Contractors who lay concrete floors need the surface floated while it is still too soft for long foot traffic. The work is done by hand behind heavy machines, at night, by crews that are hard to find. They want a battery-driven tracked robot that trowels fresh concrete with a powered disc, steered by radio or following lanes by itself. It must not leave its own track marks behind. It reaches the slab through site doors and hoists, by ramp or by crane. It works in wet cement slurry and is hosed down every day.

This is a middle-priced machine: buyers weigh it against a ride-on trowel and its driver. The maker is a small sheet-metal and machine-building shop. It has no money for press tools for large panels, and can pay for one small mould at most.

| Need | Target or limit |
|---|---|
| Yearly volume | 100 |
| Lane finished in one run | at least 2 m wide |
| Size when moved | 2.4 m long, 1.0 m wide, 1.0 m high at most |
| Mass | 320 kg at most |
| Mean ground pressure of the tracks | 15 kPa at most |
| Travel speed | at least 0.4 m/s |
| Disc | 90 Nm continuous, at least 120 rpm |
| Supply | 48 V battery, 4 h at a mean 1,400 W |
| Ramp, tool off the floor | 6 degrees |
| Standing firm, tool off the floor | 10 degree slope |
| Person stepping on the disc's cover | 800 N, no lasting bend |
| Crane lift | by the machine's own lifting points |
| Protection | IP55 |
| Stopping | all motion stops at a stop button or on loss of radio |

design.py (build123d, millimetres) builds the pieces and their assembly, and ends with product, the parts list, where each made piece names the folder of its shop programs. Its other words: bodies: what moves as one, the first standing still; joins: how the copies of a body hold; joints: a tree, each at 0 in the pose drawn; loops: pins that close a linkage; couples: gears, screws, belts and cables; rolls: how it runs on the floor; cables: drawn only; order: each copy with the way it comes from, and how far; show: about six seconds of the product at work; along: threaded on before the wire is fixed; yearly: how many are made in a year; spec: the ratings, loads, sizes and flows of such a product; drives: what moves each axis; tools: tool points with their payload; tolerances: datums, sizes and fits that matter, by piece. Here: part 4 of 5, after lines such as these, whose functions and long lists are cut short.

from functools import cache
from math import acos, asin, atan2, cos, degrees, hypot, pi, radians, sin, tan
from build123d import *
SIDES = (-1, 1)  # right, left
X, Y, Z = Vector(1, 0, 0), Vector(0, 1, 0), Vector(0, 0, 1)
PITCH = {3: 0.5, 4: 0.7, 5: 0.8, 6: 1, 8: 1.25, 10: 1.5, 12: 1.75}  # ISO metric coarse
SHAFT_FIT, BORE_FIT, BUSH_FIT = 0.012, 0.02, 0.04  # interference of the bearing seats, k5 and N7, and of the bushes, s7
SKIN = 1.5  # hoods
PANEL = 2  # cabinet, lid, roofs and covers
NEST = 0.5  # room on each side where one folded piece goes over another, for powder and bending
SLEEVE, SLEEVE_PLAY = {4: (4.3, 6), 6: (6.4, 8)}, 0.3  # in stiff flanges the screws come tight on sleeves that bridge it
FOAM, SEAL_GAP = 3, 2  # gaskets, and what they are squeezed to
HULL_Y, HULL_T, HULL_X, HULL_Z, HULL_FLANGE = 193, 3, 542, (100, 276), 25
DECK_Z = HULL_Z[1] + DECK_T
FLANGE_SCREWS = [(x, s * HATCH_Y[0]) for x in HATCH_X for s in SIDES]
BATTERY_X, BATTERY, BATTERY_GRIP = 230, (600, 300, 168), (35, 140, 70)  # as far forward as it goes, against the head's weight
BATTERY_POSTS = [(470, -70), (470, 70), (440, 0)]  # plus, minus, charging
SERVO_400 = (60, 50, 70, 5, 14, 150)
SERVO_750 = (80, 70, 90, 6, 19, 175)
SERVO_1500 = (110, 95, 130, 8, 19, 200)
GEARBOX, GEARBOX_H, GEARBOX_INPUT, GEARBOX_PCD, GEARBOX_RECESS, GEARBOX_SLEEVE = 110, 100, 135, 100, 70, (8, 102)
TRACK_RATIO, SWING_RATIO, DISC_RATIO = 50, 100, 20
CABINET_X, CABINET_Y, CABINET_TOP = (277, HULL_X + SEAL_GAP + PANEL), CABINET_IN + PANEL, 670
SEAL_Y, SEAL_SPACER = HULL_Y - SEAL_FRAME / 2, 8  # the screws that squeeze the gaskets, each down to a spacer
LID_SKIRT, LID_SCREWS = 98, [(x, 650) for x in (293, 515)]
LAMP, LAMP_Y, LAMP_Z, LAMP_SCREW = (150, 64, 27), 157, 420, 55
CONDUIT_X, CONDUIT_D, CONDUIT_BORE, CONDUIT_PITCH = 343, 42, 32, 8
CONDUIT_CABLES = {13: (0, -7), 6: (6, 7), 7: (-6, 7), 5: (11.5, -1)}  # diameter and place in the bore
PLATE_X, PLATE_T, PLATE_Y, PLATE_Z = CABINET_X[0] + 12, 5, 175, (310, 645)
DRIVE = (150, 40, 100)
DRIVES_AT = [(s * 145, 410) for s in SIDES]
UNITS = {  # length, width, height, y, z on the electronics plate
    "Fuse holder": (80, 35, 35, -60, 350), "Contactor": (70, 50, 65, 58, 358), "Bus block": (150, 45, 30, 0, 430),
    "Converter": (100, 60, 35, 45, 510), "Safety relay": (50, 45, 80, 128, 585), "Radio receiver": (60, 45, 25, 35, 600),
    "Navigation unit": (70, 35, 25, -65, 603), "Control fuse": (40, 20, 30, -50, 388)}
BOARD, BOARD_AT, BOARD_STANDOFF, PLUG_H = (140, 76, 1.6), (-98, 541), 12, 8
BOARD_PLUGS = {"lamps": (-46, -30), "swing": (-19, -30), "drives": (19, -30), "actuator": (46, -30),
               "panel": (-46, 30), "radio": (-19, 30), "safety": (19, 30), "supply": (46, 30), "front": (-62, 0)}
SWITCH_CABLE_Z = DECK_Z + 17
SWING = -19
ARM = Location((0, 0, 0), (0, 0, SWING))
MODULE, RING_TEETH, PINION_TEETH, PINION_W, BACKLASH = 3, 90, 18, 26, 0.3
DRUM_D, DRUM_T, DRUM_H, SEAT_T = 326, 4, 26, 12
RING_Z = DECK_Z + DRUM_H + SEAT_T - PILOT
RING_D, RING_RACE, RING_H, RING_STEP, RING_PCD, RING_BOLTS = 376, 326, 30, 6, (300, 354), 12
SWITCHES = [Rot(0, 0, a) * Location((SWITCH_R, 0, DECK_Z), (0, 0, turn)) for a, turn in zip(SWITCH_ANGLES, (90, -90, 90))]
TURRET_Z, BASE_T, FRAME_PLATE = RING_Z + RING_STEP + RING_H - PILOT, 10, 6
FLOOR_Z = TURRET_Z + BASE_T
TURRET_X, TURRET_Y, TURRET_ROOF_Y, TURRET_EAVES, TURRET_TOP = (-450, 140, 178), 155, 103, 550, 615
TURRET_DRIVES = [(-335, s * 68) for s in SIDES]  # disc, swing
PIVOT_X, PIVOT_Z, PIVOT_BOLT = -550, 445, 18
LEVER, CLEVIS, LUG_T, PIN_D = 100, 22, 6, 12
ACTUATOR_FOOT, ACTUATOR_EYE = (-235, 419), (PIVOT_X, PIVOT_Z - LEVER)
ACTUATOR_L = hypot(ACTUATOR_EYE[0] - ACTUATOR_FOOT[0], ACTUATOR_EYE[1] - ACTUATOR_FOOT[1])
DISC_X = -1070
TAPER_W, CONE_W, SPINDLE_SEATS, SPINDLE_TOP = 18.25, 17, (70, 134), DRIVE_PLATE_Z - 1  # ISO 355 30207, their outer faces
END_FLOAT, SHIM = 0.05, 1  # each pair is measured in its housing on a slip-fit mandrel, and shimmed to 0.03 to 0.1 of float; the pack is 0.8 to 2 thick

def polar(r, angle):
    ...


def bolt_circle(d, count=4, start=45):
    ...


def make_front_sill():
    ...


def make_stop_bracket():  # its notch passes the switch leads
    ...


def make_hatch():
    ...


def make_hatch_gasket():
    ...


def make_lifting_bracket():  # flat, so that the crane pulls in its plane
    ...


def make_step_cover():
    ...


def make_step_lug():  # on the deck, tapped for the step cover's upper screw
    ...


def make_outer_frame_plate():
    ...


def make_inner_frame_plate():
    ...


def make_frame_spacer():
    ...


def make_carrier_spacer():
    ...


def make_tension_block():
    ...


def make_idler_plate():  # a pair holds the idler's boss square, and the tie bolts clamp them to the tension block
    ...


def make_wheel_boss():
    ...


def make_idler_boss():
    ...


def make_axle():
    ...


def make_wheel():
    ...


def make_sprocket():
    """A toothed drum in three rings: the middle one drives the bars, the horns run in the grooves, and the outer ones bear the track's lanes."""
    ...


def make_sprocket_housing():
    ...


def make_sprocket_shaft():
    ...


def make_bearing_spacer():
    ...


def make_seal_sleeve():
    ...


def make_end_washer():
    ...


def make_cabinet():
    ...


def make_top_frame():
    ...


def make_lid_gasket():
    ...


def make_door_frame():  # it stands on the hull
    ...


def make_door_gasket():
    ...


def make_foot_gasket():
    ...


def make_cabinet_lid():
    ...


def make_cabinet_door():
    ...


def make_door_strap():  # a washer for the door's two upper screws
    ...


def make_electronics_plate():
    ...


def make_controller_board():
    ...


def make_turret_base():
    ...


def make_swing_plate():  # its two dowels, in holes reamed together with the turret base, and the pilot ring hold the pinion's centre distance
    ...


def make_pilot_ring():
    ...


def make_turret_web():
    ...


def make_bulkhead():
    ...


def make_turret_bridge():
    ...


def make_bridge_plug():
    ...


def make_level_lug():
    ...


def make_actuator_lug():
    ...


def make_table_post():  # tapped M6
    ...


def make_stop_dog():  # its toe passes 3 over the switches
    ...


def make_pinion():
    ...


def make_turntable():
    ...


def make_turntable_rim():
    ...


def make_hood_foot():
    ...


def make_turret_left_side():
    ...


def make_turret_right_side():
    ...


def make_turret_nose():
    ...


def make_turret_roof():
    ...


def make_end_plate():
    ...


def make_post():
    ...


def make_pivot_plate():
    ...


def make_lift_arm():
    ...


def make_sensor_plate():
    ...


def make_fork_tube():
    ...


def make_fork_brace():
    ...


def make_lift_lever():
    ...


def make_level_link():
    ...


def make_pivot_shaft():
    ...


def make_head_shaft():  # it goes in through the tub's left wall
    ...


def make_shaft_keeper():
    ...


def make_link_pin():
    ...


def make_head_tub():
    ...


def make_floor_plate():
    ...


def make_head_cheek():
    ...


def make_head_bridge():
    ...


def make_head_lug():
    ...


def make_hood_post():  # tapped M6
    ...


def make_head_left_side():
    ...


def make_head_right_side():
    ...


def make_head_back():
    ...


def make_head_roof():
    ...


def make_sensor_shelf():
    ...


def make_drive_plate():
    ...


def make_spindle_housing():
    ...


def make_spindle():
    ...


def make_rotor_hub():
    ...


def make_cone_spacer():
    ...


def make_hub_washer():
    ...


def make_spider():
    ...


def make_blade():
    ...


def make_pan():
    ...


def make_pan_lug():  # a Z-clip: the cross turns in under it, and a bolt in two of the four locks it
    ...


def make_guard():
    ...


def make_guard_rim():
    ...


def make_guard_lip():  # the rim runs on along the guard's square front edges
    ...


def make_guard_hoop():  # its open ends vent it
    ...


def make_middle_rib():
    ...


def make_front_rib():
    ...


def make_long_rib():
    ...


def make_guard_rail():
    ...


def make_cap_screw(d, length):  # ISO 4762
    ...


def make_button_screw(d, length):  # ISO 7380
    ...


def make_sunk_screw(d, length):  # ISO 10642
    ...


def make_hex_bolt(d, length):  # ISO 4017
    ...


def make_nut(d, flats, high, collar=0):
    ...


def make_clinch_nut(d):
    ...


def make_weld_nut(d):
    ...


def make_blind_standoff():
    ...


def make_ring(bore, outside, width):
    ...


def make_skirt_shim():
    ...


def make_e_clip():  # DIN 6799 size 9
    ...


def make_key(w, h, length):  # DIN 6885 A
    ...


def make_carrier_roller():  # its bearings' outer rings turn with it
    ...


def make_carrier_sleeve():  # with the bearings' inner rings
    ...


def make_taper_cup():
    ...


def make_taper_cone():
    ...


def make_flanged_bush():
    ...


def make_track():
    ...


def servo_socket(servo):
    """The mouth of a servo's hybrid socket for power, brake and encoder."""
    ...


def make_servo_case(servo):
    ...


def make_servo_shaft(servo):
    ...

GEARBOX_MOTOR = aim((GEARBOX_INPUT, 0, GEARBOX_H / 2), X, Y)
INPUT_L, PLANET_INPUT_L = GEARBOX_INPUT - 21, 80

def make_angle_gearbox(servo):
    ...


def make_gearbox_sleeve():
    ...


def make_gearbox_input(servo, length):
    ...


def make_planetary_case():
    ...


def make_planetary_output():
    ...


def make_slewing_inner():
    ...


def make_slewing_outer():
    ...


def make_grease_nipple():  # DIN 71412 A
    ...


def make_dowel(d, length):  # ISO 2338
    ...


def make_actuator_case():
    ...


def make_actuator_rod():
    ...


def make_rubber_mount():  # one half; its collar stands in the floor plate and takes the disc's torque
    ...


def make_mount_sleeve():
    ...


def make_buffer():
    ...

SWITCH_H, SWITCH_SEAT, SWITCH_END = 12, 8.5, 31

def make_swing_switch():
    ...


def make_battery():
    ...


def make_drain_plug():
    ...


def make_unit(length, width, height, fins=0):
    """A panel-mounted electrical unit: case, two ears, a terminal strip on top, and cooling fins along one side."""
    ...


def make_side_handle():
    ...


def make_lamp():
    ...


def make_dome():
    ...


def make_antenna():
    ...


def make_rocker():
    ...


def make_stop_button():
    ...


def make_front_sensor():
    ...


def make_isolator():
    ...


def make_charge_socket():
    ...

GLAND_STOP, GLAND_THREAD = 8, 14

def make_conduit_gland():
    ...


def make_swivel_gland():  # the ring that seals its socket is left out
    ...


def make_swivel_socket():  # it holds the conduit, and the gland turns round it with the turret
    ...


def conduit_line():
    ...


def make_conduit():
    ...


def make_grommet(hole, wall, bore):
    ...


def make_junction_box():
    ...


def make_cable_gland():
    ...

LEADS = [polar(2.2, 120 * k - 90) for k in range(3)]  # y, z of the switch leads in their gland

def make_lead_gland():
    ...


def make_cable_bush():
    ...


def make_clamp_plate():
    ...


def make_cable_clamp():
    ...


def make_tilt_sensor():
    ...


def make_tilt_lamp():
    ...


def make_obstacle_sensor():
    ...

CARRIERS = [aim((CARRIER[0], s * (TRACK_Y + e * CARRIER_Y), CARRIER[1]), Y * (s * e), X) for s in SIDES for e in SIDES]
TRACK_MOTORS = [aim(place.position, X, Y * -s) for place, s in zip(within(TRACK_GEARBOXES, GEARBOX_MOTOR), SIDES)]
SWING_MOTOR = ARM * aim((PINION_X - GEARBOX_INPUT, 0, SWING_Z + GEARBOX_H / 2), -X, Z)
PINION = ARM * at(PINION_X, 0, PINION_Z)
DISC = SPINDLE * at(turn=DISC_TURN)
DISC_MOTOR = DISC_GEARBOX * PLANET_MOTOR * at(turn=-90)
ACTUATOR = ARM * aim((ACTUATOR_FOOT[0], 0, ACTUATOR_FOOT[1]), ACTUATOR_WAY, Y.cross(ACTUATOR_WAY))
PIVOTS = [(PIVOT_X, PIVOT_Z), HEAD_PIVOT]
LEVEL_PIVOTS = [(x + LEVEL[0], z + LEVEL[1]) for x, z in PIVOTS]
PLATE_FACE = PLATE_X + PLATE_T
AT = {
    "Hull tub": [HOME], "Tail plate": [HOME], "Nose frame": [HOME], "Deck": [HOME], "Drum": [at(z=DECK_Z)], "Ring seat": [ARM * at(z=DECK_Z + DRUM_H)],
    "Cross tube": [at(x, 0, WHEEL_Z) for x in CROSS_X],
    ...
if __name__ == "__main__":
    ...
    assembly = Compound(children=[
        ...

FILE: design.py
        *[place * make_front_sill() for place in AT["Front sill"]],  # Front sill
        *[place * make_stop_bracket() for place in AT["Stop bracket"]],  # Stop bracket
        *[place * make_weld_nut(6) for place in AT["Hull nut"]],  # Hull nut
        *[place * make_drain_plug() for place in AT["Drain plug"]],  # Drain plug
        *[place * make_nut(16, 22, 5) for place in AT["Drain nut"]],  # Drain nut
        *[place * make_weld_nut(5) for place in AT["Hatch nut"]],  # Hatch nut
        *[place * make_hatch_gasket() for place in AT["Hatch gasket"]],  # Hatch gasket
        *[place * make_ring(5.3, 10, SEAL_GAP) for place in AT["Hatch spacer"]],  # Hatch spacer
        *[place * make_hatch() for place in AT["Hatch"]],  # Hatch
        *[place * make_button_screw(5, 12) for place in AT["Hatch screw"]],  # Hatch screw
        *[place * make_lifting_bracket() for place in AT["Lifting bracket"]],  # Lifting bracket
        *[place * make_side_handle() for place in AT["Side handle"]],  # Side handle
        *[place * make_button_screw(5, 8) for place in AT["Side handle screw"]],  # Side handle screw
        *[place * make_clinch_nut(5) for place in AT["Handle nut"]],  # Handle nut
        *[place * make_step_lug() for place in AT["Step lug"]],  # Step lug
        *[place * make_step_cover() for place in AT["Step cover"]],  # Step cover
        *[place * make_skirt_shim() for place in AT["Skirt shim"]],  # Skirt shim
        *[place * make_ring(*SLEEVE[6], NEST + PANEL) for place in AT["Step sleeve"]],  # Step sleeve
        *[place * make_button_screw(6, 12) for place in AT["Cabinet screw"]],  # Cabinet screw
        *[place * make_button_screw(6, 12) for place in AT["Step screw"]],  # Step screw
        *[place * make_button_screw(4, 10) for place in AT["Nose screw"]],  # Nose screw
        *[place * make_button_screw(6, 16) for place in AT["Bracket screw"]],  # Bracket screw
        *[place * make_battery() for place in AT["Battery"]],  # Battery
        *[place * make_hex_bolt(8, 16) for place in AT["Battery bolt"]],  # Battery bolt
        *[place * make_track() for place in AT["Track"]],  # Track
        *[place * make_inner_frame_plate() for place in AT["Inner frame plate"]],  # Inner frame plate
        *[place * make_outer_frame_plate() for place in AT["Outer frame plate"]],  # Outer frame plate
        *[place * make_frame_spacer() for place in AT["Frame spacer"]],  # Frame spacer
        *[place * make_cap_screw(10, 55) for place in AT["Frame bolt"]],  # Frame bolt
        *[place * make_cap_screw(10, 55) for place in AT["Tie bolt"]],  # Tie bolt
        *[place * make_nut(10, 16, 8.4, 3) for place in AT["Tie nut"]],  # Tie nut
        *[place * make_carrier_roller() for place in AT["Carrier roller"]],  # Carrier roller
        *[place * make_carrier_sleeve() for place in AT["Carrier sleeve"]],  # Carrier sleeve
        *[place * make_carrier_spacer() for place in AT["Carrier spacer"]],  # Carrier spacer
        *[place * make_cap_screw(10, 180) for place in AT["Carrier bolt"]],  # Carrier bolt
        *[place * make_nut(10, 16, 8.4, 3) for place in AT["Carrier nut"]],  # Carrier nut
        *[place * make_tension_block() for place in AT["Tension block"]],  # Tension block
        *[place * make_hex_bolt(12, 120) for place in AT["Tension screw"]],  # Tension screw
        *[place * make_nut(12, 18, 6) for place in AT["Tension nut"]],  # Tension nut
        *[place * make_idler_plate() for place in AT["Idler plate"]],  # Idler plate
        *[place * make_wheel_boss() for place in AT["Wheel boss"]],  # Wheel boss
        *[place * make_idler_boss() for place in AT["Idler boss"]],  # Idler boss
        *[place * make_axle() for place in AT["Axle"]],  # Axle
        *[place * make_ring(28.7, 47, 14) for place in AT["Wheel bearing outer ring"]],  # Wheel bearing outer ring
        *[place * make_ring(20, 28.6, 14) for place in AT["Wheel bearing inner ring"]],  # Wheel bearing inner ring
        *[place * make_wheel() for place in AT["Wheel"]],  # Wheel
        *[place * make_ring(8.4, 24, 2) for place in AT["Wheel washer"]],  # Wheel washer
        *[place * make_hex_bolt(8, 16) for place in AT["Wheel bolt"]],  # Wheel bolt
        *[place * make_sprocket_housing() for place in AT["Sprocket housing"]],  # Sprocket housing
        *[place * make_sprocket_shaft() for place in AT["Sprocket shaft"]],  # Sprocket shaft
        *[place * make_sprocket() for place in AT["Sprocket"]],  # Sprocket
        *[place * make_ring(33.7, 52, 15) for place in AT["Shaft bearing outer ring"]],  # Shaft bearing outer ring
        *[place * make_ring(25, 33.6, 15) for place in AT["Shaft bearing inner ring"]],  # Shaft bearing inner ring
        *[place * make_bearing_spacer() for place in AT["Bearing spacer"]],  # Bearing spacer
        *[place * make_seal_sleeve() for place in AT["Seal sleeve"]],  # Seal sleeve
        *[place * make_ring(32, 52, 7) for place in AT["Shaft seal"]],  # Shaft seal
        *[place * make_key(8, 7, 50) for place in AT["Gearbox key"]],  # Gearbox key
        *[place * make_key(8, 7, 50) for place in AT["Sprocket key"]],  # Sprocket key
        *[place * make_cap_screw(8, 35) for place in AT["Housing screw"]],  # Housing screw
        *[place * make_end_washer() for place in AT["End washer"]],  # End washer
        *[place * make_hex_bolt(10, 20) for place in AT["End bolt"]],  # End bolt
        *[place * make_angle_gearbox(SERVO_750) for place in AT["Track gearbox"]],  # Track gearbox
        *[place * make_gearbox_sleeve() for place in AT["Track gearbox output"]],  # Track gearbox output
        *[place * make_gearbox_input(SERVO_750, INPUT_L) for place in AT["Track gearbox input"]],  # Track gearbox input
        *[place * make_servo_case(SERVO_750) for place in AT["Track motor"]],  # Track motor
        *[place * make_servo_shaft(SERVO_750) for place in AT["Track motor shaft"]],  # Track motor shaft
        *[place * make_cap_screw(6, 20) for place in AT["Track motor screw"]],  # Track motor screw
        *[place * make_cabinet() for place in AT["Cabinet"]],  # Cabinet
        *[place * make_cabinet_lid() for place in AT["Cabinet lid"]],  # Cabinet lid
        *[place * make_cabinet_door() for place in AT["Cabinet door"]],  # Cabinet door
        *[place * make_electronics_plate() for place in AT["Electronics plate"]],  # Electronics plate
        *[place * make_clinch_nut(4) for place in AT["Cabinet nut"]],  # Cabinet nut
        *[place * make_ring(*SLEEVE[4], NEST + PANEL) for place in AT["Flange sleeve"]],  # Flange sleeve
        *[place * make_door_strap() for place in AT["Door strap"]],  # Door strap
        *[place * make_button_screw(4, 8) for place in AT["Door screw"]],  # Door screw
        *[place * make_button_screw(4, 8) for place in AT["Lid screw"]],  # Lid screw
        *[place * make_ring(4.3, SEAL_SPACER, SEAL_GAP) for place in AT["Door spacer"]],  # Door spacer
        *[place * make_clinch_nut(4) for place in AT["Door frame nut"]],  # Door frame nut
        *[place * make_sunk_screw(3, 10) for place in AT["Top screw"]],  # Top screw
        *[place * make_ring(3.4, SEAL_SPACER, SEAL_GAP) for place in AT["Lid spacer"]],  # Lid spacer
        *[place * make_clinch_nut(3) for place in AT["Top frame nut"]],  # Top frame nut
        *[place * make_top_frame() for place in AT["Top frame"]],  # Top frame
        *[place * make_door_frame() for place in AT["Door frame"]],  # Door frame
        *[place * make_lid_gasket() for place in AT["Lid gasket"]],  # Lid gasket
        *[place * make_door_gasket() for place in AT["Door gasket"]],  # Door gasket
        *[place * make_foot_gasket() for place in AT["Foot gasket"]],  # Foot gasket
        *[place * make_blind_standoff() for place in AT["Plate standoff"]],  # Plate standoff
        *[place * make_cap_screw(5, 12) for place in AT["Plate screw"]],  # Plate screw
        *[place * make_unit(*DRIVE, 8) for place in AT["Servo drive"]],  # Servo drive
        *[place * make_unit(*UNITS["Fuse holder"][:3]) for place in AT["Fuse holder"]],  # Fuse holder
        *[place * make_unit(*UNITS["Contactor"][:3]) for place in AT["Contactor"]],  # Contactor
        *[place * make_unit(*UNITS["Control fuse"][:3]) for place in AT["Control fuse"]],  # Control fuse
        *[place * make_unit(*UNITS["Bus block"][:3]) for place in AT["Bus block"]],  # Bus block
        *[place * make_unit(*UNITS["Converter"][:3]) for place in AT["Converter"]],  # Converter
        *[place * make_unit(*UNITS["Safety relay"][:3]) for place in AT["Safety relay"]],  # Safety relay
        *[place * make_unit(*UNITS["Radio receiver"][:3]) for place in AT["Radio receiver"]],  # Radio receiver
        *[place * make_unit(*UNITS["Navigation unit"][:3]) for place in AT["Navigation unit"]],  # Navigation unit
        *[place * make_cap_screw(4, 8) for place in AT["Unit screw"]],  # Unit screw
        *[place * make_cap_screw(4, 8) for place in AT["Drive screw"]],  # Drive screw
        *[place * make_ring(3, 4.2, 12) for place in AT["Board standoff"]],  # Board standoff
        *[place * make_controller_board() for place in AT["Controller board"]],  # Controller board
        *[place * make_cap_screw(3, 8) for place in AT["Board screw"]],  # Board screw
        *[place * make_lamp() for place in AT["Warning lamp"]],  # Warning lamp
        *[place * make_cap_screw(4, 8) for place in AT["Lamp screw"]],  # Lamp screw
        *[place * make_clinch_nut(4) for place in AT["Lamp nut"]],  # Lamp nut
        *[place * make_dome() for place in AT["Satellite antenna"]],  # Satellite antenna
        *[place * make_antenna() for place in AT["Radio antenna"]],  # Radio antenna
        *[place * make_nut(12, 18, 6) for place in AT["Antenna nut"]],  # Antenna nut
        *[place * make_rocker() for place in AT["Rocker switch"]],  # Rocker switch
        *[place * make_stop_button() for place in AT["Stop button"]],  # Stop button
        *[place * make_isolator() for place in AT["Isolator"]],  # Isolator
        *[place * make_charge_socket() for place in AT["Charge socket"]],  # Charge socket
        *[place * make_nut(22, 28, 6) for place in AT["Panel nut"]],  # Panel nut
        *[place * make_front_sensor() for place in AT["Front sensor"]],  # Front sensor
        *[place * make_nut(30, 36, 5) for place in AT["Front sensor nut"]],  # Front sensor nut
        *[place * make_conduit_gland() for place in AT["Conduit gland"]],  # Conduit gland
        *[place * make_swivel_gland() for place in AT["Swivel gland"]],  # Swivel gland
        *[place * make_swivel_socket() for place in AT["Swivel socket"]],  # Swivel socket
        *[place * make_lead_gland() for place in AT["Lead gland"]],  # Lead gland
        *[place * make_nut(16, 22, 5) for place in AT["Lead gland nut"]],  # Lead gland nut
        *[place * make_grommet(16, FRAME_PLATE, 11) for place in AT["Bulkhead grommet"]],  # Bulkhead grommet
        *[place * make_grommet(10, SKIN, 6) for place in AT["Head grommet"]],  # Head grommet
        *[place * make_cable_bush() for place in AT["Cable bush"]],  # Cable bush
        *[place * make_nut(40, 50, 7) for place in AT["Gland nut"]],  # Gland nut
        *[place * make_conduit() for place in AT["Conduit"]],  # Conduit
        *[place * make_slewing_inner() for place in AT["Slewing inner ring"]],  # Slewing inner ring
        *[place * make_slewing_outer() for place in AT["Slewing outer ring"]],  # Slewing outer ring
        *[place * make_cap_screw(8, 30) for place in AT["Inner ring screw"]],  # Inner ring screw
        *[place * make_cap_screw(8, 20) for place in AT["Outer ring screw"]],  # Outer ring screw
        *[place * make_buffer() for place in AT["Swing buffer"]],  # Swing buffer
        *[place * make_swing_switch() for place in AT["Swing switch"]],  # Swing switch
        *[place * make_cap_screw(3, 12) for place in AT["Switch screw"]],  # Switch screw
        *[place * make_turret_base() for place in AT["Turret base"]],  # Turret base
        *[place * make_bulkhead() for place in AT["Bulkhead"]],  # Bulkhead
        *[place * make_turret_web() for place in AT["Turret web"]],  # Turret web
        *[place * make_turret_bridge() for place in AT["Turret bridge"]],  # Turret bridge
        *[place * make_bridge_plug() for place in AT["Bridge plug"]],  # Bridge plug
        *[place * make_level_lug() for place in AT["Level lug"]],  # Level lug
        *[place * make_actuator_lug() for place in AT["Actuator lug"]],  # Actuator lug
        *[place * make_table_post() for place in AT["Table post"]],  # Table post
        *[place * make_stop_dog() for place in AT["Stop dog"]],  # Stop dog
        *[place * make_cap_screw(10, 25) for place in AT["Dog screw"]],  # Dog screw
        *[place * make_grease_nipple() for place in AT["Grease nipple"]],  # Grease nipple
        *[place * make_swing_plate() for place in AT["Swing plate"]],  # Swing plate
        *[place * make_pilot_ring() for place in AT["Pilot ring"]],  # Pilot ring
        *[place * make_dowel(8, 20) for place in AT["Swing dowel"]],  # Swing dowel
        *[place * make_cap_screw(6, 16) for place in AT["Swing plate screw"]],  # Swing plate screw
        *[place * make_angle_gearbox(SERVO_400) for place in AT["Swing gearbox"]],  # Swing gearbox
        *[place * make_gearbox_sleeve() for place in AT["Swing gearbox output"]],  # Swing gearbox output
        *[place * make_gearbox_input(SERVO_400, INPUT_L) for place in AT["Swing gearbox input"]],  # Swing gearbox input
        *[place * make_servo_case(SERVO_400) for place in AT["Swing motor"]],  # Swing motor
        *[place * make_servo_shaft(SERVO_400) for place in AT["Swing motor shaft"]],  # Swing motor shaft
        *[place * make_cap_screw(5, 20) for place in AT["Swing motor screw"]],  # Swing motor screw
        *[place * make_button_screw(8, 25) for place in AT["Swing gearbox screw"]],  # Swing gearbox screw
        *[place * make_pinion() for place in AT["Pinion"]],  # Pinion
        *[place * make_turntable() for place in AT["Turntable"]],  # Turntable
        *[place * make_turntable_rim() for place in AT["Turntable rim"]],  # Turntable rim
        *[place * make_hood_foot() for place in AT["Hood foot"]],  # Hood foot
        *[place * make_cap_screw(6, 30) for place in AT["Foot screw"]],  # Foot screw
        *[place * make_turret_right_side() for place in AT["Turret right side"]],  # Turret right side
        *[place * make_turret_left_side() for place in AT["Turret left side"]],  # Turret left side
        *[place * make_turret_nose() for place in AT["Turret nose"]],  # Turret nose
        *[place * make_turret_roof() for place in AT["Turret roof"]],  # Turret roof
        *[place * make_button_screw(4, 10) for place in AT["Turret side screw"]],  # Turret side screw
        *[place * make_sunk_screw(3, 6) for place in AT["Turret roof screw"]],  # Turret roof screw
        *[place * make_clinch_nut(3) for place in AT["Turret roof nut"]],  # Turret roof nut
        *[place * make_end_plate() for place in AT["End plate"]],  # End plate
        *[place * make_junction_box() for place in AT["Junction box"]],  # Junction box
        *[place * make_cap_screw(5, 25) for place in AT["Box screw"]],  # Box screw
        *[place * make_cable_gland() for place in AT["Cable gland"]],  # Cable gland
        *[place * make_post() for place in AT["Post"]],  # Post
        *[place * make_cap_screw(8, 25) for place in AT["Post screw"]],  # Post screw
        *[place * make_pivot_plate() for place in AT["Pivot plate"]],  # Pivot plate
        *[place * make_cap_screw(8, 60) for place in AT["Pivot plate bolt"]],  # Pivot plate bolt
        *[place * make_nut(8, 13, 6.8, 2.4) for place in AT["Pivot plate nut"]],  # Pivot plate nut
        *[place * make_lift_arm() for place in AT["Lift arm"]],  # Lift arm
        *[place * make_lift_lever() for place in AT["Lift lever"]],  # Lift lever
        *[place * make_fork_tube() for place in AT["Fork tube"]],  # Fork tube
        *[place * make_fork_brace() for place in AT["Fork brace"]],  # Fork brace
        *[place * make_flanged_bush() for place in AT["Fork bush"]],  # Fork bush
        *[place * make_pivot_shaft() for place in AT["Pivot shaft"]],  # Pivot shaft
        *[place * make_head_shaft() for place in AT["Head shaft"]],  # Head shaft
        *[place * make_shaft_keeper() for place in AT["Shaft keeper"]],  # Shaft keeper
        *[place * make_button_screw(6, 12) for place in AT["Keeper screw"]],  # Keeper screw
        *[place * make_clinch_nut(6) for place in AT["Keeper nut"]],  # Keeper nut
        *[place * make_level_link() for place in AT["Level link"]],  # Level link
        *[place * make_ring(12, 16 + BUSH_FIT, 20) for place in AT["Link bush"]],  # Link bush
        *[place * make_link_pin() for place in AT["Link pin"]],  # Link pin
        *[place * make_e_clip() for place in AT["Pin clip"]],  # Pin clip
        *[place * make_actuator_case() for place in AT["Lift actuator"]],  # Lift actuator
        *[place * make_actuator_rod() for place in AT["Lift actuator rod"]],  # Lift actuator rod
        *[place * make_sensor_plate() for place in AT["Sensor plate"]],  # Sensor plate
        *[place * make_tilt_sensor() for place in AT["Tilt sensor"]],  # Tilt sensor
        *[place * make_tilt_lamp() for place in AT["Tilt sensor lamp"]],  # Tilt sensor lamp
        *[place * make_button_screw(5, 25) for place in AT["Tilt sensor screw"]],  # Tilt sensor screw
        *[place * make_head_tub() for place in AT["Head tub"]],  # Head tub
        *[place * make_head_cheek() for place in AT["Head cheek"]],  # Head cheek
        *[place * make_floor_plate() for place in AT["Floor plate"]],  # Floor plate
        *[place * make_head_bridge() for place in AT["Head bridge"]],  # Head bridge
        *[place * make_head_lug() for place in AT["Head lug"]],  # Head lug
        *[place * make_hood_post() for place in AT["Hood post"]],  # Hood post
        *[place * make_clinch_nut(6) for place in AT["Rail nut"]],  # Rail nut
        *[place * make_clamp_plate() for place in AT["Clamp plate"]],  # Clamp plate
        *[place * make_cable_clamp() for place in AT["Cable clamp"]],  # Cable clamp
        *[place * make_cap_screw(6, 35) for place in AT["Clamp screw"]],  # Clamp screw
        *[place * make_head_right_side() for place in AT["Head right side"]],  # Head right side
        *[place * make_head_left_side() for place in AT["Head left side"]],  # Head left side
        *[place * make_head_back() for place in AT["Head back"]],  # Head back
        *[place * make_head_roof() for place in AT["Head roof"]],  # Head roof
        *[place * make_button_screw(6, 12) for place in AT["Head side screw"]],  # Head side screw
        *[place * make_sunk_screw(3, 6) for place in AT["Head roof screw"]],  # Head roof screw
        *[place * make_clinch_nut(3) for place in AT["Head roof nut"]],  # Head roof nut
        *[place * make_sensor_shelf() for place in AT["Sensor shelf"]],  # Sensor shelf
        *[place * make_obstacle_sensor() for place in AT["Obstacle sensor"]],  # Obstacle sensor
        *[place * make_button_screw(4, 6) for place in AT["Shelf screw"]],  # Shelf screw
        *[place * make_clinch_nut(4) for place in AT["Shelf nut"]],  # Shelf nut
        *[place * make_cap_screw(3, 8) for place in AT["Sensor screw"]],  # Sensor screw
        *[place * make_rubber_mount() for place in AT["Rubber mount"]],  # Rubber mount
        *[place * make_mount_sleeve() for place in AT["Mount sleeve"]],  # Mount sleeve
        *[place * make_cap_screw(8, 90) for place in AT["Upper mount screw"]],  # Upper mount screw
        *[place * make_nut(8, 13, 6.8, 2.4) for place in AT["Mount nut"]],  # Mount nut
        *[place * make_drive_plate() for place in AT["Drive plate"]],  # Drive plate
        *[place * make_spindle_housing() for place in AT["Spindle housing"]],  # Spindle housing
        *[place * make_spindle() for place in AT["Spindle"]],  # Spindle
        *[place * make_cap_screw(8, 35) for place in AT["Spindle housing screw"]],  # Spindle housing screw
        *[place * make_taper_cup() for place in AT["Taper bearing cup"]],  # Taper bearing cup
        *[place * make_taper_cone() for place in AT["Taper bearing cone"]],  # Taper bearing cone
        *[place * make_cone_spacer() for place in AT["Cone spacer"]],  # Cone spacer
        *[place * make_ring(35.1, 45, SHIM) for place in AT["Shim pack"]],  # Shim pack
        *[place * make_ring(50, 72, 8) for place in AT["Spindle seal"]],  # Spindle seal
        *[place * make_planetary_case() for place in AT["Disc gearbox"]],  # Disc gearbox
        *[place * make_planetary_output() for place in AT["Disc gearbox output"]],  # Disc gearbox output
        *[place * make_gearbox_input(SERVO_1500, PLANET_INPUT_L) for place in AT["Disc gearbox input"]],  # Disc gearbox input
        *[place * make_servo_case(SERVO_1500) for place in AT["Disc motor"]],  # Disc motor
        *[place * make_servo_shaft(SERVO_1500) for place in AT["Disc motor shaft"]],  # Disc motor shaft
        *[place * make_cap_screw(8, 20) for place in AT["Disc motor screw"]],  # Disc motor screw
        *[place * make_rotor_hub() for place in AT["Rotor hub"]],  # Rotor hub
        *[place * make_key(10, 8, 32) for place in AT["Hub key"]],  # Hub key
        *[place * make_hub_washer() for place in AT["Hub washer"]],  # Hub washer
        *[place * make_hex_bolt(12, 30) for place in AT["Hub bolt"]],  # Hub bolt
        *[place * make_spider() for place in AT["Spider"]],  # Spider
        *[place * make_cap_screw(8, 20) for place in AT["Spider screw"]],  # Spider screw
        *[place * make_blade() for place in AT["Blade"]],  # Blade
        *[place * make_cap_screw(8, 10) for place in AT["Blade screw"]],  # Blade screw
        *[place * make_pan() for place in AT["Pan"]],  # Pan
        *[place * make_pan_lug() for place in AT["Pan lug"]],  # Pan lug
        *[place * make_hex_bolt(8, 12) for place in AT["Pan bolt"]],  # Pan bolt
        *[place * make_guard() for place in AT["Guard"]],  # Guard
        *[place * make_guard_rim() for place in AT["Guard rim"]],  # Guard rim
        *[place * make_guard_lip() for place in AT["Guard lip"]],  # Guard lip
        *[place * make_guard_hoop() for place in AT["Guard hoop"]],  # Guard hoop
        *[place * make_guard_rail() for place in AT["Guard rail"]],  # Guard rail
        *[place * make_middle_rib() for place in AT["Middle rib"]],  # Middle rib
        *[place * make_front_rib() for place in AT["Front rib"]],  # Front rib
        *[place * make_long_rib() for place in AT["Long rib"]],  # Long rib
        *[place * make_button_screw(6, 16) for place in AT["Rail screw"]],  # Rail screw
    ])


STEEL, SHEET, SHAFT_STEEL, STAINLESS = "mild steel S235", "steel DC01", "steel C45", "stainless steel 304"
ALUMINIUM, SOFT_ALUMINIUM = "aluminium 6061-T6", "aluminium 5052-H32"

GREY, PALE, WHITE, ORANGE, BLACK = "#474b54 paint", "#b4b8b8 paint", "#f1f1f3 paint", "#e8581c paint", "#1e1e21 paint"
ZINC, ANODISED, CASE = "zinc steel", "black anodised aluminium", "#9aa0a6 paint"
TRACK_MOTOR_NAME = "brushless servo motor 48 V 750 W 3000 rpm, 2.4 Nm, with brake and encoder"
SWING_MOTOR_NAME = "brushless servo motor 48 V 400 W 3000 rpm, 1.27 Nm, with brake and absolute encoder"
DISC_MOTOR_NAME = "brushless servo motor 48 V 1500 W 3000 rpm, 4.8 Nm, with encoder"
TRACK_GEARBOX_NAME = "right-angle planetary gearbox 50:1, hollow shaft 25"
SWING_GEARBOX_NAME = "right-angle planetary gearbox 100:1, hollow shaft 25"
DISC_GEARBOX_NAME = "planetary gearbox 20:1, frame 120"
RING_NAME = "sealed four-point slewing ring bearing 376 mm, inner gear module 3, 90 teeth"
ACTUATOR_NAME = "self-locking linear actuator 24 V 70 W, 4000 N, stroke 60, with adjustable end switches and position sensor, IP66"
WHEEL_BEARING_NAME, SHAFT_BEARING_NAME = "sealed ball bearing 6204-2RS, 20x47x14", "sealed ball bearing 6205-2RS, 25x52x15"
CARRIER_NAME = "polyamide roller 90 x 38 with two sealed ball bearings, bore 10"
TAPER_NAME = "taper roller bearing 30207, 35x72x18.25"
SWIVEL_NAME = "snap-in swivel conduit gland M40x1.5 for 42 mm conduit, with rotary seal and cable seal, IP66"
TILT_NAME = "inclinometer 24 V, CAN, with status lamp"
SWING_LIMIT, LIFT_RANGE = 90, (-7, 28.5)  # the pan goes 30 below the tracks' sole, and 152 above


def made(name, material, finish):
    return {"folder": name.lower().replace(" ", "_"), "material": material, "finish": finish}


def bought(name, finish, grams, threads=None, material=None):
    return {"bought": name, "finish": finish, "grams": grams, **({"threads": threads} if threads else {}), **({"material": material} if material else {})}


def xyz(v):
    return [round(c, 4) for c in Vector(v)]


def tapped(d, mouths, way, depth, pitch=None):
    return [{"male": False, "d": d, "pitch": pitch or PITCH[d], "from": xyz(mouth), "to": xyz(Vector(mouth) + way * depth)} for mouth in mouths]


def stud(d, pitch, length):
    return [{"male": True, "d": d, "pitch": pitch, "from": [0, 0, 0], "to": [0, 0, -length]}]


def angle_gearbox_threads(servo):
    return (tapped(8, [(x, y, 0) for x, y in bolt_circle(GEARBOX_PCD)], Z, 18)
            + tapped(servo[3], [(GEARBOX_MOTOR * Pos(x, y)).position for x, y in bolt_circle(servo[2])], -X, 14))


def every(*names):
    return [f"{name}-{k + 1}" for name in names for k in range(len(AT[name]))]


def share(k, of, *names):
    """The k-th of so many equal shares of each piece's copies."""
    return [copy for name in names for size in [len(AT[name]) // of] for copy in every(name)[k * size:(k + 1) * size]]


def some(name, *numbers):
    return [f"{name}-{n}" for n in numbers]


def place_of(copy):
    name, number = copy.rsplit("-", 1)
    return AT[name][int(number) - 1]


def axis_of(copy):
    return Plane(place_of(copy)).z_dir


def arm_point(x, y, z):
    return (ARM * Pos(x, y, z)).position


ARM_X, ARM_ACROSS = Plane(ARM).x_dir, Plane(ARM).y_dir
HANDS = ("right", "left")
WHEEL_NAMES = [f"{hand} {wheel}" for hand in HANDS for wheel in ("wheel 1", "wheel 2", "wheel 3", "wheel 4", "idler")]
CARRIER_NAMES = [f"{hand} {side} carrier" for hand in HANDS for side in ("inner", "outer")]
BOSSES = [copy for k in (0, 1) for copy in share(k, 2, "Wheel boss", "Idler boss")]

BODIES = {
    "hull": every("Hull tub"),
    **{f"{hand} sprocket": share(k, 2, "Sprocket", "Sprocket shaft", "Shaft bearing inner ring", "Bearing spacer", "Seal sleeve", "Sprocket key", "Track gearbox output")
       + [f"{name}-{k + 1}" for name in ("Gearbox key", "End washer", "End bolt")] for k, hand in enumerate(HANDS)},
    **{f"{hand} track rotor": share(k, 2, "Track motor shaft", "Track gearbox input") for k, hand in enumerate(HANDS)},
    **{name: share(k, 10, "Axle", "Wheel bearing inner ring", "Wheel", "Wheel washer", "Wheel bolt") for k, name in enumerate(WHEEL_NAMES)},
    **{name: [copy] for name, copy in zip(CARRIER_NAMES, every("Carrier roller"))},
    "turret": every("Turret base", "Bulkhead", "Turret web", "Turret bridge", "Bridge plug", "Level lug", "Actuator lug", "Table post", "Slewing outer ring", "Outer ring screw",
                    "Grease nipple", "Stop dog", "Dog screw", "Swing plate", "Pilot ring", "Swing dowel", "Swing plate screw",
                    "Swing gearbox", "Swing motor", "Swing motor screw", "Swing gearbox screw", "Drive screw", "Turntable", "Turntable rim", "Hood foot", "Foot screw",
                    "Turret right side", "Turret left side", "Turret nose", "Turret roof", "Turret side screw", "Turret roof screw", "Turret roof nut", "End plate",
                    "Junction box", "Box screw", "Cable gland", "Post", "Post screw", "Pivot plate", "Pivot plate bolt", "Pivot plate nut")
    + some("Servo drive", 3, 4) + some("Link pin", 1, 3) + some("Pin clip", 1, 3) + some("End washer", 4, 5) + some("End bolt", 4, 5)
    + ["Pivot shaft-1", "Swivel gland-1", "Gland nut-2", "Bulkhead grommet-1", "Cable bush-1"],
    "pinion": ["Pinion-1", "Swing gearbox output-1", "Gearbox key-3", "End washer-3", "End bolt-3"],
    "swing rotor": every("Swing motor shaft", "Swing gearbox input"),
    "fork": every("Lift arm", "Lift lever", "Fork tube", "Fork brace", "Fork bush", "Sensor plate", "Tilt sensor", "Tilt sensor lamp", "Tilt sensor screw") + ["Link pin-2", "Pin clip-2"],
    "level link": every("Level link", "Link bush"),
    "actuator": every("Lift actuator"), "actuator rod": every("Lift actuator rod"),
    "head": every("Head tub", "Head cheek", "Floor plate", "Head bridge", "Head lug", "Head shaft", "Shaft keeper", "Keeper screw", "Keeper nut",
                  "Hood post", "Head right side", "Head left side", "Head back", "Head roof", "Head side screw", "Head roof screw",
                  "Head roof nut", "Sensor shelf", "Obstacle sensor", "Shelf screw", "Shelf nut", "Sensor screw", "Rubber mount", "Mount sleeve", "Upper mount screw", "Mount nut",
                  "Drive plate", "Spindle housing", "Spindle housing screw", "Taper bearing cup", "Spindle seal", "Disc gearbox", "Disc motor", "Disc motor screw",
                  "Guard", "Guard rim", "Guard lip", "Guard hoop", "Guard rail", "Middle rib", "Front rib", "Long rib", "Rail screw", "Rail nut", "Head grommet",
                  "Clamp plate", "Cable clamp", "Clamp screw")
    + ["End bolt-6", "Link pin-4", "Pin clip-4", "Stop button-2", "Panel nut-4"],
    "disc": every("Spindle", "Taper bearing cone", "Cone spacer", "Shim pack", "Disc gearbox output", "Rotor hub", "Hub key", "Hub washer", "Hub bolt", "Spider", "Spider screw", "Blade", "Blade screw",
                  "Pan", "Pan lug", "Pan bolt"),
    "disc rotor": every("Disc motor shaft", "Disc gearbox input"),
}


def joined(how, copies, to):
    """Each copy to its equal share's partner."""
    return [[copy, to[k * len(to) // len(copies)], how] for k, copy in enumerate(copies)]


JOINS = [
    # MIG seams on the frames, TIG on cabinet, fork and turntable, spot welds on the hoods' laps, projection welds on the nuts
    # Screws in the running gear, drives and rotor are set with thread locker, and the cabinet's corners and laps have a bead of sealant; neither is listed
    *joined("weld", every("Tail plate", "Wall doubler", "Nose frame", "Rear sill", "Front sill", "Deck", "Cross tube", "Hull nut") + every("Hatch nut")[:len(FLANGE_SCREWS)], ["Hull tub-1"]),
    ["Rear sill-1", "Tail plate-1", "weld"], ["Front sill-1", "Deck-1", "weld"], *joined("weld", every("Hatch nut")[len(FLANGE_SCREWS):], every("Rear sill", "Front sill")),
    *joined("weld", every("Drum", "Stop bracket", "Step lug"), ["Deck-1"]), *joined("weld", every("Ring seat", "Stop bracket"), ["Drum-1"]),
    *joined("weld", every("Top frame", "Door frame"), ["Cabinet-1"]), ["Top frame-1", "Door frame-1", "weld"],
    *joined("glue", every("Hatch gasket", "Lid gasket", "Door gasket", "Foot gasket"), every("Hatch", "Cabinet lid", "Cabinet door", "Deck")),
    *joined("weld", every("Cross end"), 2 * every("Cross tube")),
    *joined("weld", every("Bulkhead", "Turret web", "Actuator lug", "Table post"), ["Turret base-1"]), *joined("press", every("Swing dowel"), ["Turret base-1"]),
    *joined("weld", every("Turret web", "Turret bridge"), ["Bulkhead-1"]), *joined("weld", every("Level lug"), ["Turret bridge-1"]), ["Turntable rim-1", "Turntable-1", "weld"],
    *joined("weld", every("Turret right side", "Turret left side"), ["Turret nose-1"]),
    *joined("weld", every("Lift arm", "Lift lever"), ["Fork tube-1"]), *joined("weld", every("Lift arm"), ["Fork tube-2"]), *joined("weld", every("Lift arm"), ["Fork brace-1"]),
    *joined("weld", every("Head cheek", "Floor plate"), ["Head tub-1"]), *joined("weld", every("Head cheek"), ["Floor plate-1"]),
    *joined("weld", every("Head cheek", "Clamp plate", "Head lug"), ["Head bridge-1"]), *joined("press", every("Rail nut", "Keeper nut"), ["Head tub-1"]),
    *joined("weld", every("Hood post"), every("Head cheek")), *joined("weld", every("Head right side", "Head left side"), ["Head back-1"]),
    *joined("weld", every("Pan lug"), ["Pan-1"]), *joined("weld", every("Guard rim", "Guard lip", "Guard hoop", "Guard rail", "Middle rib", "Front rib", "Long rib"), ["Guard-1"]),
    *joined("weld", every("Middle rib", "Front rib", "Long rib"), ["Guard hoop-1"]),
    *joined("weld", every("Long rib"), ["Middle rib-1"]), *joined("weld", every("Long rib"), ["Front rib-1"]),
    *joined("glue", every("Sprocket housing"), ["Hull tub-1"]), *joined("glue", every("Track gearbox"), every("Wall doubler")),
    *joined("press", every("Wheel bearing outer ring"), BOSSES), *joined("press", every("Wheel bearing inner ring"), every("Axle")),
    *joined("press", every("Shaft bearing outer ring"), every("Sprocket housing")), *joined("press", every("Shaft bearing inner ring"), every("Sprocket shaft")),
    *joined("press", every("Shaft seal"), every("Sprocket housing")),
    *joined("press", every("Taper bearing cup", "Spindle seal"), ["Spindle housing-1"]), *joined("press", every("Taper bearing cone"), ["Spindle-1"]),
    *joined("press", every("Fork bush"), every("Fork tube")), *joined("press", every("Link bush"), ["Level link-1"]),
    *joined("press", every("Cabinet nut", "Handle nut", "Lamp nut", "Plate standoff"), ["Cabinet-1"]), *joined("press", every("Board standoff"), ["Electronics plate-1"]),
    *joined("press", every("Door frame nut"), ["Door frame-1"]), *joined("press", every("Top frame nut"), ["Top frame-1"]),
    *joined("press", every("Turret roof nut"), every("Turret right side", "Turret left side")),
    *joined("press", every("Head roof nut"), every("Head right side", "Head left side")), *joined("press", every("Shelf nut"), ["Head back-1"]),
    *joined("snap", every("Rocker switch"), ["Cabinet lid-1"]), *joined("snap", every("Pin clip"), every("Link pin")),
    ["Conduit-1", "Conduit gland-1", "snap"], ["Conduit-1", "Swivel socket-1", "snap"], ["Cable bush-1", "Bulkhead-1", "press"], *joined("press", every("Bridge plug"), ["Turret bridge-1"]),
    *joined("snap", every("Bulkhead grommet", "Head grommet"), every("Bulkhead", "Head back")),
]


def hinge(name, on, point, axis, limits=None, moves=None):
    return {"name": name, "type": "hinge", "on": on, "moves": moves or name, "at": xyz(point), "axis": xyz(axis), **({"range": list(limits)} if limits else {})}


def stroke(lift):
    """How far the actuator's rod stands out at a lift angle, from where it is drawn."""
    x, z = PIVOT_X - LEVER * sin(radians(lift)), PIVOT_Z - LEVER * cos(radians(lift))
    return round(hypot(x - ACTUATOR_FOOT[0], z - ACTUATOR_FOOT[1]) - ACTUATOR_L, 1)


def pivot(spot):
    return arm_point(spot[0], 0, spot[1])


JOINTS = [
    *[hinge(f"{hand} track", "hull", place.position, Y, moves=f"{hand} sprocket") for hand, place in zip(HANDS, AT["Sprocket"])],
    *[hinge(f"{hand} track rotor", "hull", place.position, X) for hand, place in zip(HANDS, TRACK_MOTORS)],
    *[hinge(name, "hull", place.position, Y) for name, place in zip(WHEEL_NAMES + CARRIER_NAMES, AT["Axle"] + CARRIERS)],
    hinge("swing", "hull", (0, 0, RING_Z + RING_H / 2), Z, (-SWING_LIMIT - SWING, SWING_LIMIT - SWING), "turret"),
    hinge("pinion", "turret", PINION.position, Z), hinge("swing rotor", "turret", SWING_MOTOR.position, ARM_X),
    hinge("lift", "turret", pivot(PIVOTS[0]), ARM_ACROSS, LIFT_RANGE, "fork"),
    hinge("head pivot", "fork", pivot(PIVOTS[1]), ARM_ACROSS, moves="head"),
    hinge("level link", "turret", pivot(LEVEL_PIVOTS[0]), ARM_ACROSS),
    hinge("actuator", "turret", pivot(ACTUATOR_FOOT), ARM_ACROSS),
    {"name": "actuator rod", "type": "slide", "on": "actuator", "moves": "actuator rod", "at": xyz(pivot(ACTUATOR_EYE)), "axis": xyz(Plane(ACTUATOR).z_dir), "range": [stroke(LIFT_RANGE[0]) - 1, stroke(LIFT_RANGE[1]) + 1]},
    hinge("disc", "head", arm_point(DISC_X, 0, SPINDLE_SEATS[0]), Z), hinge("disc rotor", "head", DISC_MOTOR.position, Z),
]

COUPLES = [
    *[{"follows": f"{hand} track rotor", "drive": f"{hand} track", "ratio": TRACK_RATIO, "between": share(k, 2, "Track gearbox input", "Track gearbox output"), "unit": True} for k, hand in enumerate(HANDS)],
    *[{"follows": name, "drive": f"{HANDS[k // 5]} track", "between": [f"Wheel-{2 * k + 1}", f"Sprocket-{k // 5 + 1}"], "belt": f"Track-{k // 5 + 1}"} for k, name in enumerate(WHEEL_NAMES)],
    *[{"follows": name, "drive": f"{HANDS[k // 2]} track", "between": [f"Carrier roller-{k + 1}", f"Sprocket-{k // 2 + 1}"], "belt": f"Track-{k // 2 + 1}"} for k, name in enumerate(CARRIER_NAMES)],
    {"follows": "pinion", "drive": "swing", "ratio": -RING_TEETH / PINION_TEETH, "between": ["Pinion-1", "Slewing inner ring-1"]},
    {"follows": "swing rotor", "drive": "pinion", "ratio": SWING_RATIO, "between": every("Swing gearbox input", "Swing gearbox output"), "unit": True},
    {"follows": "disc rotor", "drive": "disc", "ratio": DISC_RATIO, "between": every("Disc gearbox input", "Disc gearbox output"), "unit": True},
]


def put(copies, way, travel=150):
    return [{"put": copies, "from": xyz(way), "travel": travel}]


def each(copies, way, travel=150):
    return [step for copy in copies for step in put([copy], way, travel)]


def axially(copies, travel=70, way=1):
    """Screws, nuts and rings, each along its own axis; those that come the same way go in one step."""
    ways = {}
    for copy in copies:
        ways.setdefault(tuple(xyz(axis_of(copy) * way)), []).append(copy)
    return [step for direction, alike in ways.items() for step in put(alike, direction, travel)]


def first(*copies):
    return [{"put": list(copies)}]


def group(name, *stages):
    return [{"group": name, "steps": [step for stage in stages for step in stage]}]


def fit(name, way, travel=300):
    return put([f"@{name}"], way, travel)


def gearmotor(kind, k=1):
    """A servo screwed on its gearbox."""
    gearbox, motor = [f"{kind} gearbox{part}-{k}" for part in ("", " output", " input")], [f"{kind} motor{part}-{k}" for part in ("", " shaft")]
    return first(*gearbox) + put(motor, axis_of(motor[0]), 60) + axially(share(k - 1, len(AT[f"{kind} motor"]), f"{kind} motor screw"))


def pinned(*numbers):
    """Link pins, each with its clip."""
    return [step for n in numbers for step in axially([f"Link pin-{n}"], 45) + put([f"Pin clip-{n}"], -Plane(place_of(f"Pin clip-{n}")).x_dir, 20)]


def track_side(k):
    hand, out, n = HANDS[k], Y * SIDES[k], k + 1
    mine = lambda *names: share(k, 2, *names)
    wheels = lambda half: [step for name in ("Wheel", "Wheel washer", "Wheel bolt") for step in axially(mine(name)[half::2], 80)]
    carrier = lambda j, way: put([f"Carrier spacer-{2 * k + j}"], way, 100) + put([f"Carrier {part}-{2 * k + j}" for part in ("sleeve", "roller")], way, 100)
    bearing = lambda j: [f"Shaft bearing {ring} ring-{2 * k + j}" for ring in ("outer", "inner")]
    hubs = [step for w in range(5 * k, 5 * k + 5) for step in group(
        f"{WHEEL_NAMES[w]} hub", first(BOSSES[w]), put([f"Axle-{w + 1}"], Y),
        *[put([f"Wheel bearing {ring} ring-{2 * w + j}" for ring in ("outer", "inner")], Y * e, 80) for j, e in zip((1, 2), SIDES)]) + fit(f"{WHEEL_NAMES[w]} hub", out, 120)]
    return [
        *group(f"{hand} sprocket shaft", first(f"Sprocket housing-{n}"), put(bearing(1), -out, 40), put(mine("Sprocket shaft"), -out, 200), put(mine("Bearing spacer"), out),
               put(bearing(2), out), put(mine("Seal sleeve"), out), put(mine("Shaft seal"), out), put([f"Gearbox key-{n}"] + mine("Sprocket key"), -X, 30)),
        *fit(f"{hand} sprocket shaft", out), *axially(mine("Housing screw")),
        *group(f"{hand} track frame", first(*mine("Inner frame plate")), put(mine("Idler plate")[:1], out), hubs, put(mine("Frame spacer"), out),
               group(f"{hand} tensioner", first(*mine("Tension screw")), axially(mine("Tension nut"), 130, -1), put(mine("Tension block"), X)), fit(f"{hand} tensioner", out),
               put(mine("Idler plate")[1:], out), put(mine("Outer frame plate"), out), axially(mine("Tie bolt")), axially(mine("Tie nut")), wheels(1 - k),
               carrier(1, -out), axially(mine("Carrier bolt"), 190)),
        *fit(f"{hand} track frame", out), *axially(mine("Frame bolt")),
        *put(mine("Sprocket"), out, 200), *axially([f"End washer-{n}"]), *axially([f"End bolt-{n}"]),
        *put(mine("Track"), out, 300), *wheels(k), *carrier(2, out), *axially(mine("Carrier nut")),  # the track's horns pass through the sprocket's gaps
    ]


ORDER = [
    *group("hull", first("Hull tub-1"), put(every("Wall doubler"), -X, 200), put(every("Tail plate"), -X), put(every("Cross tube"), -Z), axially(every("Cross end")), put(every("Rear sill", "Front sill"), Z),
           axially(every("Hull nut", "Hatch nut"), 20), put(every("Nose frame"), X), put(every("Deck"), Z), put(every("Drum"), Z), put(every("Stop bracket", "Step lug"), Z), put(every("Ring seat"), Z)), *first("@hull"),
    *axially(every("Drain plug"), 20), *axially(every("Drain nut"), 20),
    *[step for k, hand in enumerate(HANDS) for step in group(f"{hand} track drive", gearmotor("Track", k + 1))
      + [{"put": [f"@{hand} track drive"], "path": [[0, -SIDES[k] * 28, 0], [1100, 0, 0]]}]],
    *track_side(0), *track_side(1),
    *put(every("Battery"), X, 650), *axially(every("Battery bolt"), 30),
    *put(every("Hatch spacer"), Z), *group("hatch", first("Hatch-1"), put(every("Hatch gasket"), -Z)), *fit("hatch", Z), *axially(every("Hatch screw")),
    *put(every("Lifting bracket"), Z),
    *axially(every("Bracket screw"), 20), *axially(every("Swing buffer", "Swing switch")), *axially(every("Switch screw")),
    *put(every("Slewing inner ring", "Slewing outer ring"), Z), *axially(every("Inner ring screw")),
    *put(every("Foot gasket"), Z),
    *group("cabinet", first("Cabinet-1"), put(every("Top frame"), Z), put(every("Door frame"), X),
           axially(every("Cabinet nut", "Door frame nut", "Top frame nut", "Handle nut", "Lamp nut", "Lead gland"), 20), axially(every("Plate standoff"), 20, -1), axially(every("Lead gland nut"), 20),
           axially(every("Side handle")), axially(every("Side handle screw")),
           group("electronics", first("Electronics plate-1"), axially(every("Board standoff"), 20, -1), put(some("Servo drive", 1, 2) + every(*UNITS), X), axially(every("Unit screw")),
                 put(every("Controller board"), X), axially(every("Board screw"))), fit("electronics", X), axially(every("Plate screw")),
           axially(every("Isolator", "Charge socket") + ["Stop button-1"]), axially(some("Panel nut", 1, 2, 3), 50)),
    *fit("cabinet", Z), *put(every("Step cover"), Z), *put(every("Skirt shim"), -Z, 35), *axially(every("Step sleeve"), 20), *axially(every("Cabinet screw", "Step screw"), 20),
    *axially(every("Warning lamp")), *axially(every("Lamp screw")),

    *group("turret", first("Turret base-1"), put(every("Actuator lug", "Table post", "Bulkhead"), Z), put(every("Turret web"), Z),
           put(every("Turret bridge"), -ARM_X), put(every("Level lug"), -ARM_X), axially(every("Swing dowel", "Bridge plug"), 30)),
    *fit("turret", Z, 400), *axially(every("Outer ring screw")), *axially(every("Grease nipple"), 20), *put(every("Stop dog"), -ARM_X), *axially(every("Dog screw")),
    *put(every("Post"), -ARM_X), *axially(every("Post screw"), 40),
    {**put(every("Lift actuator", "Lift actuator rod"), ARM_X * cos(radians(25)) + Z * sin(radians(25)), 300)[0],
     "turn": {"at": xyz(arm_point(TURRET_X[0], 0, FLOOR_Z + 10)), "axis": xyz(-ARM_ACROSS), "angle": 13}}, *pinned(1),
    *group("swing drive", gearmotor("Swing"), put(every("Pilot ring"), -Z), put(every("Swing plate"), -Z), axially(every("Swing gearbox screw")),
           group("pinion", first("Pinion-1"), put(["Gearbox key-3"], ARM_X, 30)), fit("pinion", -Z), axially(["End washer-3"]), axially(["End bolt-3"])),
    *fit("swing drive", Z), *axially(every("Swing plate screw")), *put(some("Servo drive", 3, 4), Z), *axially(every("Drive screw")),
    *group("turntable", first("Turntable-1"), put(every("Turntable rim"), -Z)), *fit("turntable", Z),
    *put(every("Hood foot"), Z), *axially(every("Foot screw")),
    *group("fork", first("Fork tube-1"), put(["Lift lever-1"], -ARM_ACROSS, 200), put(["Lift lever-2"], ARM_ACROSS, 200), put(["Lift arm-1"], -ARM_ACROSS),
           put(["Fork tube-2", "Fork brace-1"], ARM_ACROSS, 300), put(["Lift arm-2"], ARM_ACROSS), axially(every("Fork bush")),
           put(every("Sensor plate"), -ARM_ACROSS), axially(every("Tilt sensor", "Tilt sensor lamp")), axially(every("Tilt sensor screw"))),
    *put(["Pivot plate-1"], -ARM_ACROSS), *put(["Pivot plate-2"], ARM_ACROSS), *axially(every("Pivot plate bolt")), *axially(every("Pivot plate nut"), 30),
    *fit("fork", -ARM_X), *axially(["Pivot shaft-1"], 320), *axially(some("End washer", 4, 5)), *axially(some("End bolt", 4, 5)), *pinned(2),
    *group("level link", first("Level link-1"), axially(every("Link bush"))), *fit("level link", -ARM_X * cos(radians(42)) - Z * sin(radians(42)), 450), *pinned(3),
    *put(every("End plate"), -ARM_X), *put(every("Junction box"), -ARM_X), *axially(every("Box screw", "Cable bush", "Bulkhead grommet"), 40), *axially(every("Cable gland")),

    # The head's frame is welded alone, and its cheeks and lugs are reamed in one jig, each from its own side; only then is the tub stitched on, with a bar through the cheeks
    *group("head frame", first("Floor plate-1"), put(every("Head cheek"), Z), put(every("Head bridge"), Z, 300), put(every("Head lug"), ARM_X), axially(every("Hood post")),
           put(every("Clamp plate"), Z)),
    *group("head", first("Head tub-1"), axially(every("Rail nut", "Keeper nut"), 20), fit("head frame", Z), put(every("Cable clamp"), Z), axially(every("Clamp screw")), axially(every("Rubber mount")), put(every("Mount sleeve"), -Z),
           group("disc drive", first("Spindle housing-1"), axially(["Taper bearing cup-2", "Taper bearing cone-2"], 120), put(every("Spindle"), Z, 200), put(every("Cone spacer"), -Z), put(every("Shim pack"), -Z),
                 axially(["Taper bearing cup-1", "Taper bearing cone-1"], 120), put(every("Spindle seal"), -Z), put(every("Drive plate"), Z), group("disc gearmotor", gearmotor("Disc")), fit("disc gearmotor", Z), axially(every("Spindle housing screw"))),
           fit("disc drive", Z, 600), axially(every("Upper mount screw"), 100), axially(every("Mount nut"), 30),
           group("guard", first("Guard-1"), put(every("Guard hoop"), -Z), put(every("Middle rib", "Front rib"), -Z), put(every("Long rib"), -Z), put(every("Guard rim"), -Z),
                 put(every("Guard lip"), -Z), put(every("Guard rail"), Z)),
           fit("guard", -Z), axially(every("Rail screw")),
           put(every("Hub key"), Plane(DISC).x_dir, 30),
           group("rotor", first("Spider-1"), put(every("Rotor hub"), Z), axially(every("Spider screw")), put(every("Blade"), -Z), axially(every("Blade screw"))), fit("rotor", -Z),
           axially(every("Hub washer")), axially(every("Hub bolt")),
           group("pan", first("Pan-1"), put(every("Pan lug"), Z)),
           [{**fit("pan", -Z)[0], "turn": {"at": xyz(DISC.position), "axis": xyz(Z), "angle": 6}}], axially(every("Pan bolt"), 20)),
    *fit("head", -ARM_X, 500), *axially(every("Head shaft"), 330), *axially(every("Shaft keeper")), *axially(["End bolt-6", "Keeper screw-1"]), *pinned(4),

    *group("head hood", first("Head back-1"), put(every("Head right side"), -ARM_ACROSS), put(every("Head left side"), ARM_ACROSS), axially(every("Head roof nut", "Shelf nut", "Head grommet"), 20),
           axially(["Stop button-2"]), axially(["Panel nut-4"], 50),
           group("sensor", first("Sensor shelf-1"), put(every("Obstacle sensor"), -Z), axially(every("Sensor screw"))), fit("sensor", -ARM_X), axially(every("Shelf screw"), 20)),
    *fit("head hood", -ARM_X, 700), *axially(every("Head side screw")), *put(every("Head roof"), Z), *axially(every("Head roof screw")),
    *group("turret hood", first("Turret nose-1"), put(every("Turret right side"), -ARM_ACROSS), put(every("Turret left side"), ARM_ACROSS), axially(every("Turret roof nut"), 20)),
    *fit("turret hood", Z), *axially(every("Turret side screw"), 30),
    *group("turret roof", first("Turret roof-1"), axially(every("Swivel gland", "Swivel socket")), axially(["Gland nut-2"])), *fit("turret roof", Z), *axially(every("Turret roof screw")),
    *put(every("Lid spacer"), Z),
    *group("lid", first("Cabinet lid-1"), axially(every("Satellite antenna", "Radio antenna", "Rocker switch") + ["Conduit gland-1"]), axially(every("Antenna nut") + ["Gland nut-1"]),
           put(every("Lid gasket"), -Z)),
    *fit("lid", Z), *axially(every("Top screw")), *axially(every("Flange sleeve")[:2 * len(LID_SCREWS)], 20), *axially(every("Lid screw")), *put(every("Conduit"), Z, 60),
    *group("door", first("Cabinet door-1"), axially(every("Front sensor")), axially(every("Front sensor nut")), put(every("Door gasket"), -X), put(every("Door spacer"), -X)),
    *fit("door", X), *axially(every("Flange sleeve")[2 * len(LID_SCREWS):], 20), *axially(every("Nose screw", "Door strap"), 20), *axially(every("Door screw"), 20),
]


def run(body, d, *corners, bend=3.4):
    """Way points of a cable along straight runs, with its corners rounded to so many diameters."""
    spots = [Vector(p) if body == "hull" else arm_point(*p) for p in corners]
    ways = [(b - a).normalized() for a, b in zip(spots, spots[1:])]
    points = [(spots[0], ways[0])]
    for spot, a, b in zip(spots[1:], ways, ways[1:]):
        back = bend * d * tan(radians(a.get_angle(b)) / 2)
        points += [(spot - a * back, a), (spot + b * back, b)]
    return [[body, xyz(spot), xyz(way)] for spot, way in points + [(spots[-1], ways[-1])]]


def passing(body, point, way):
    return [[body, xyz(arm_point(*point)), xyz(arm_point(*way).normalized())]]


def cable(d, colour, *runs):
    return {"d": d, "finish": f"{colour} rubber", "through": [point for points in runs for point in points]}


def wire(d, colour, *corners, body="hull"):
    return cable(d, colour, run(body, d, *corners))


def terminal(unit, y=0, z=0):
    return PLATE_FACE + UNITS[unit][2], UNITS[unit][3] + y, UNITS[unit][4] + z


def drive_terminal(k, along):
    if k < 2:
        return PLATE_FACE + DRIVE[2], DRIVES_AT[k][0], DRIVES_AT[k][1] + along
    return TURRET_DRIVES[k - 2][0] + along, TURRET_DRIVES[k - 2][1], FLOOR_Z + DRIVE[2]


def plug(name, y=0, z=0):
    return PLATE_X + BOARD_STANDOFF + BOARD[2] + PLUG_H, BOARD_AT[0] + BOARD_PLUGS[name][0] + y, BOARD_AT[1] + BOARD_PLUGS[name][1] + z


def wall(spot, depth, x=0):
    return spot[0] + x, CABINET_Y - depth, spot[1]


def out_to(point, x):
    return x, point[1], point[2]


def up_to(point, z):
    return point[0], point[1], z


def jumper(d, colour, a, b, x):
    """A wire between two terminals in the cabinet, crossing at x."""
    return wire(d, colour, a, out_to(a, x), out_to(b, x), b)


def turret_jumper(d, colour, a, b, z):
    return wire(d, colour, a, up_to(a, z), up_to(b, z), b, body="turret")


def from_lid(d, spot, depth, end, z, x):
    top = (*spot, CABINET_TOP - depth)
    return wire(d, "black", top, up_to(top, z), (x, end[1], z), out_to(end, x), end)


def to_turret(d, colour, start, x, z, end, y=None):
    """From a terminal in the cabinet through the conduit to a terminal in the turret."""
    line, count, across = conduit_line(), 14, CONDUIT_CABLES[d]
    inside = [(line.position_at(1 - k / count), -line.tangent_at(1 - k / count)) for k in range(count)]
    inside = [(spot + side * across[0] + way.cross(side) * across[1], way) for spot, way in inside for side in [Y.cross(way).normalized()]]
    mouth, foot = (CONDUIT_X + across[0], across[1]), (ARM.inverse() * Pos(-across[0], across[1])).position
    return cable(d, colour, run("hull", d, start, out_to(start, x), (x, y or start[1], 555), (*mouth, 615), (*mouth, CABINET_TOP - GLAND_THREAD)),
                 [["hull", xyz(spot), xyz(way)] for spot, way in inside],
                 run("turret", d, (foot.X, foot.Y, TURRET_TOP), (foot.X, foot.Y, z), up_to(end, z), end))


def track_cable(k):
    s, (x, y, z), end = SIDES[k], (TRACK_MOTORS[k] * Pos(servo_socket(SERVO_750))).position, drive_terminal(k, -55)
    lane, floor = s * (BATTERY[1] / 2 + 11), HULL_Z[0] + HULL_T + 5.5
    return wire(10, "orange", (x, y, z), (x, y - s * 38, z), (x + 72, y - s * 38, z), (x + 72, lane, floor), (450, lane, floor), (450, lane, 300), out_to(end, 450), end)


def switch_cable(k):
    """From a switch along the foot of the drum, and through the gland into the cabinet."""
    (y, rise), end, z = LEADS[k], plug("swing", (0, 5, -5)[k]), DECK_Z + 4
    ahead = lambda x: tuple((SWITCHES[k] * Pos(x, 0, 4)).position)
    arc = [ahead(SWITCH_END + 10)] + [(*polar(DRUM_D / 2 + 4.3, a), z) for a in range(-150, -45, 10)] if k == 0 else [ahead(75)]
    return wire(3, "grey", ahead(SWITCH_END), *arc, (225 - 8 * k, -y, SWITCH_CABLE_Z + rise), (375, -y, SWITCH_CABLE_Z + rise),
                (375, end[1], 320 - 8 * k), (415, end[1], 400), out_to(end, 415), end)


def lamp_cable(s):
    gap, lane, end = PLATE_X - 2, s * (PLATE_Y + 9), plug("lamps", 4 * s)
    return wire(2.5, "grey", (CABINET_X[0], s * LAMP_Y, LAMP_Z), (gap, s * LAMP_Y, LAMP_Z), (gap, lane, LAMP_Z + 30), (gap + 60, lane, LAMP_Z + 30),
                (gap + 60, lane, end[2] + 4 * s), out_to(end, gap + 60), end)


def battery_post(k):
    return (*BATTERY_POSTS[k], HULL_Z[0] + HULL_T + BATTERY[2] + 14)


def battery_cable(d, colour, k, end, x):
    post = battery_post(k)
    return wire(d, colour, post, up_to(post, end[2]), out_to(end, x), end)


def drawn(place, point):
    """A point of a piece on the arm, with the arm straight back."""
    return tuple((ARM.inverse() * place * Pos(point)).position)


DISC_SOCKET, SWING_SOCKET = drawn(DISC_MOTOR, servo_socket(SERVO_1500)), drawn(SWING_MOTOR, servo_socket(SERVO_400))
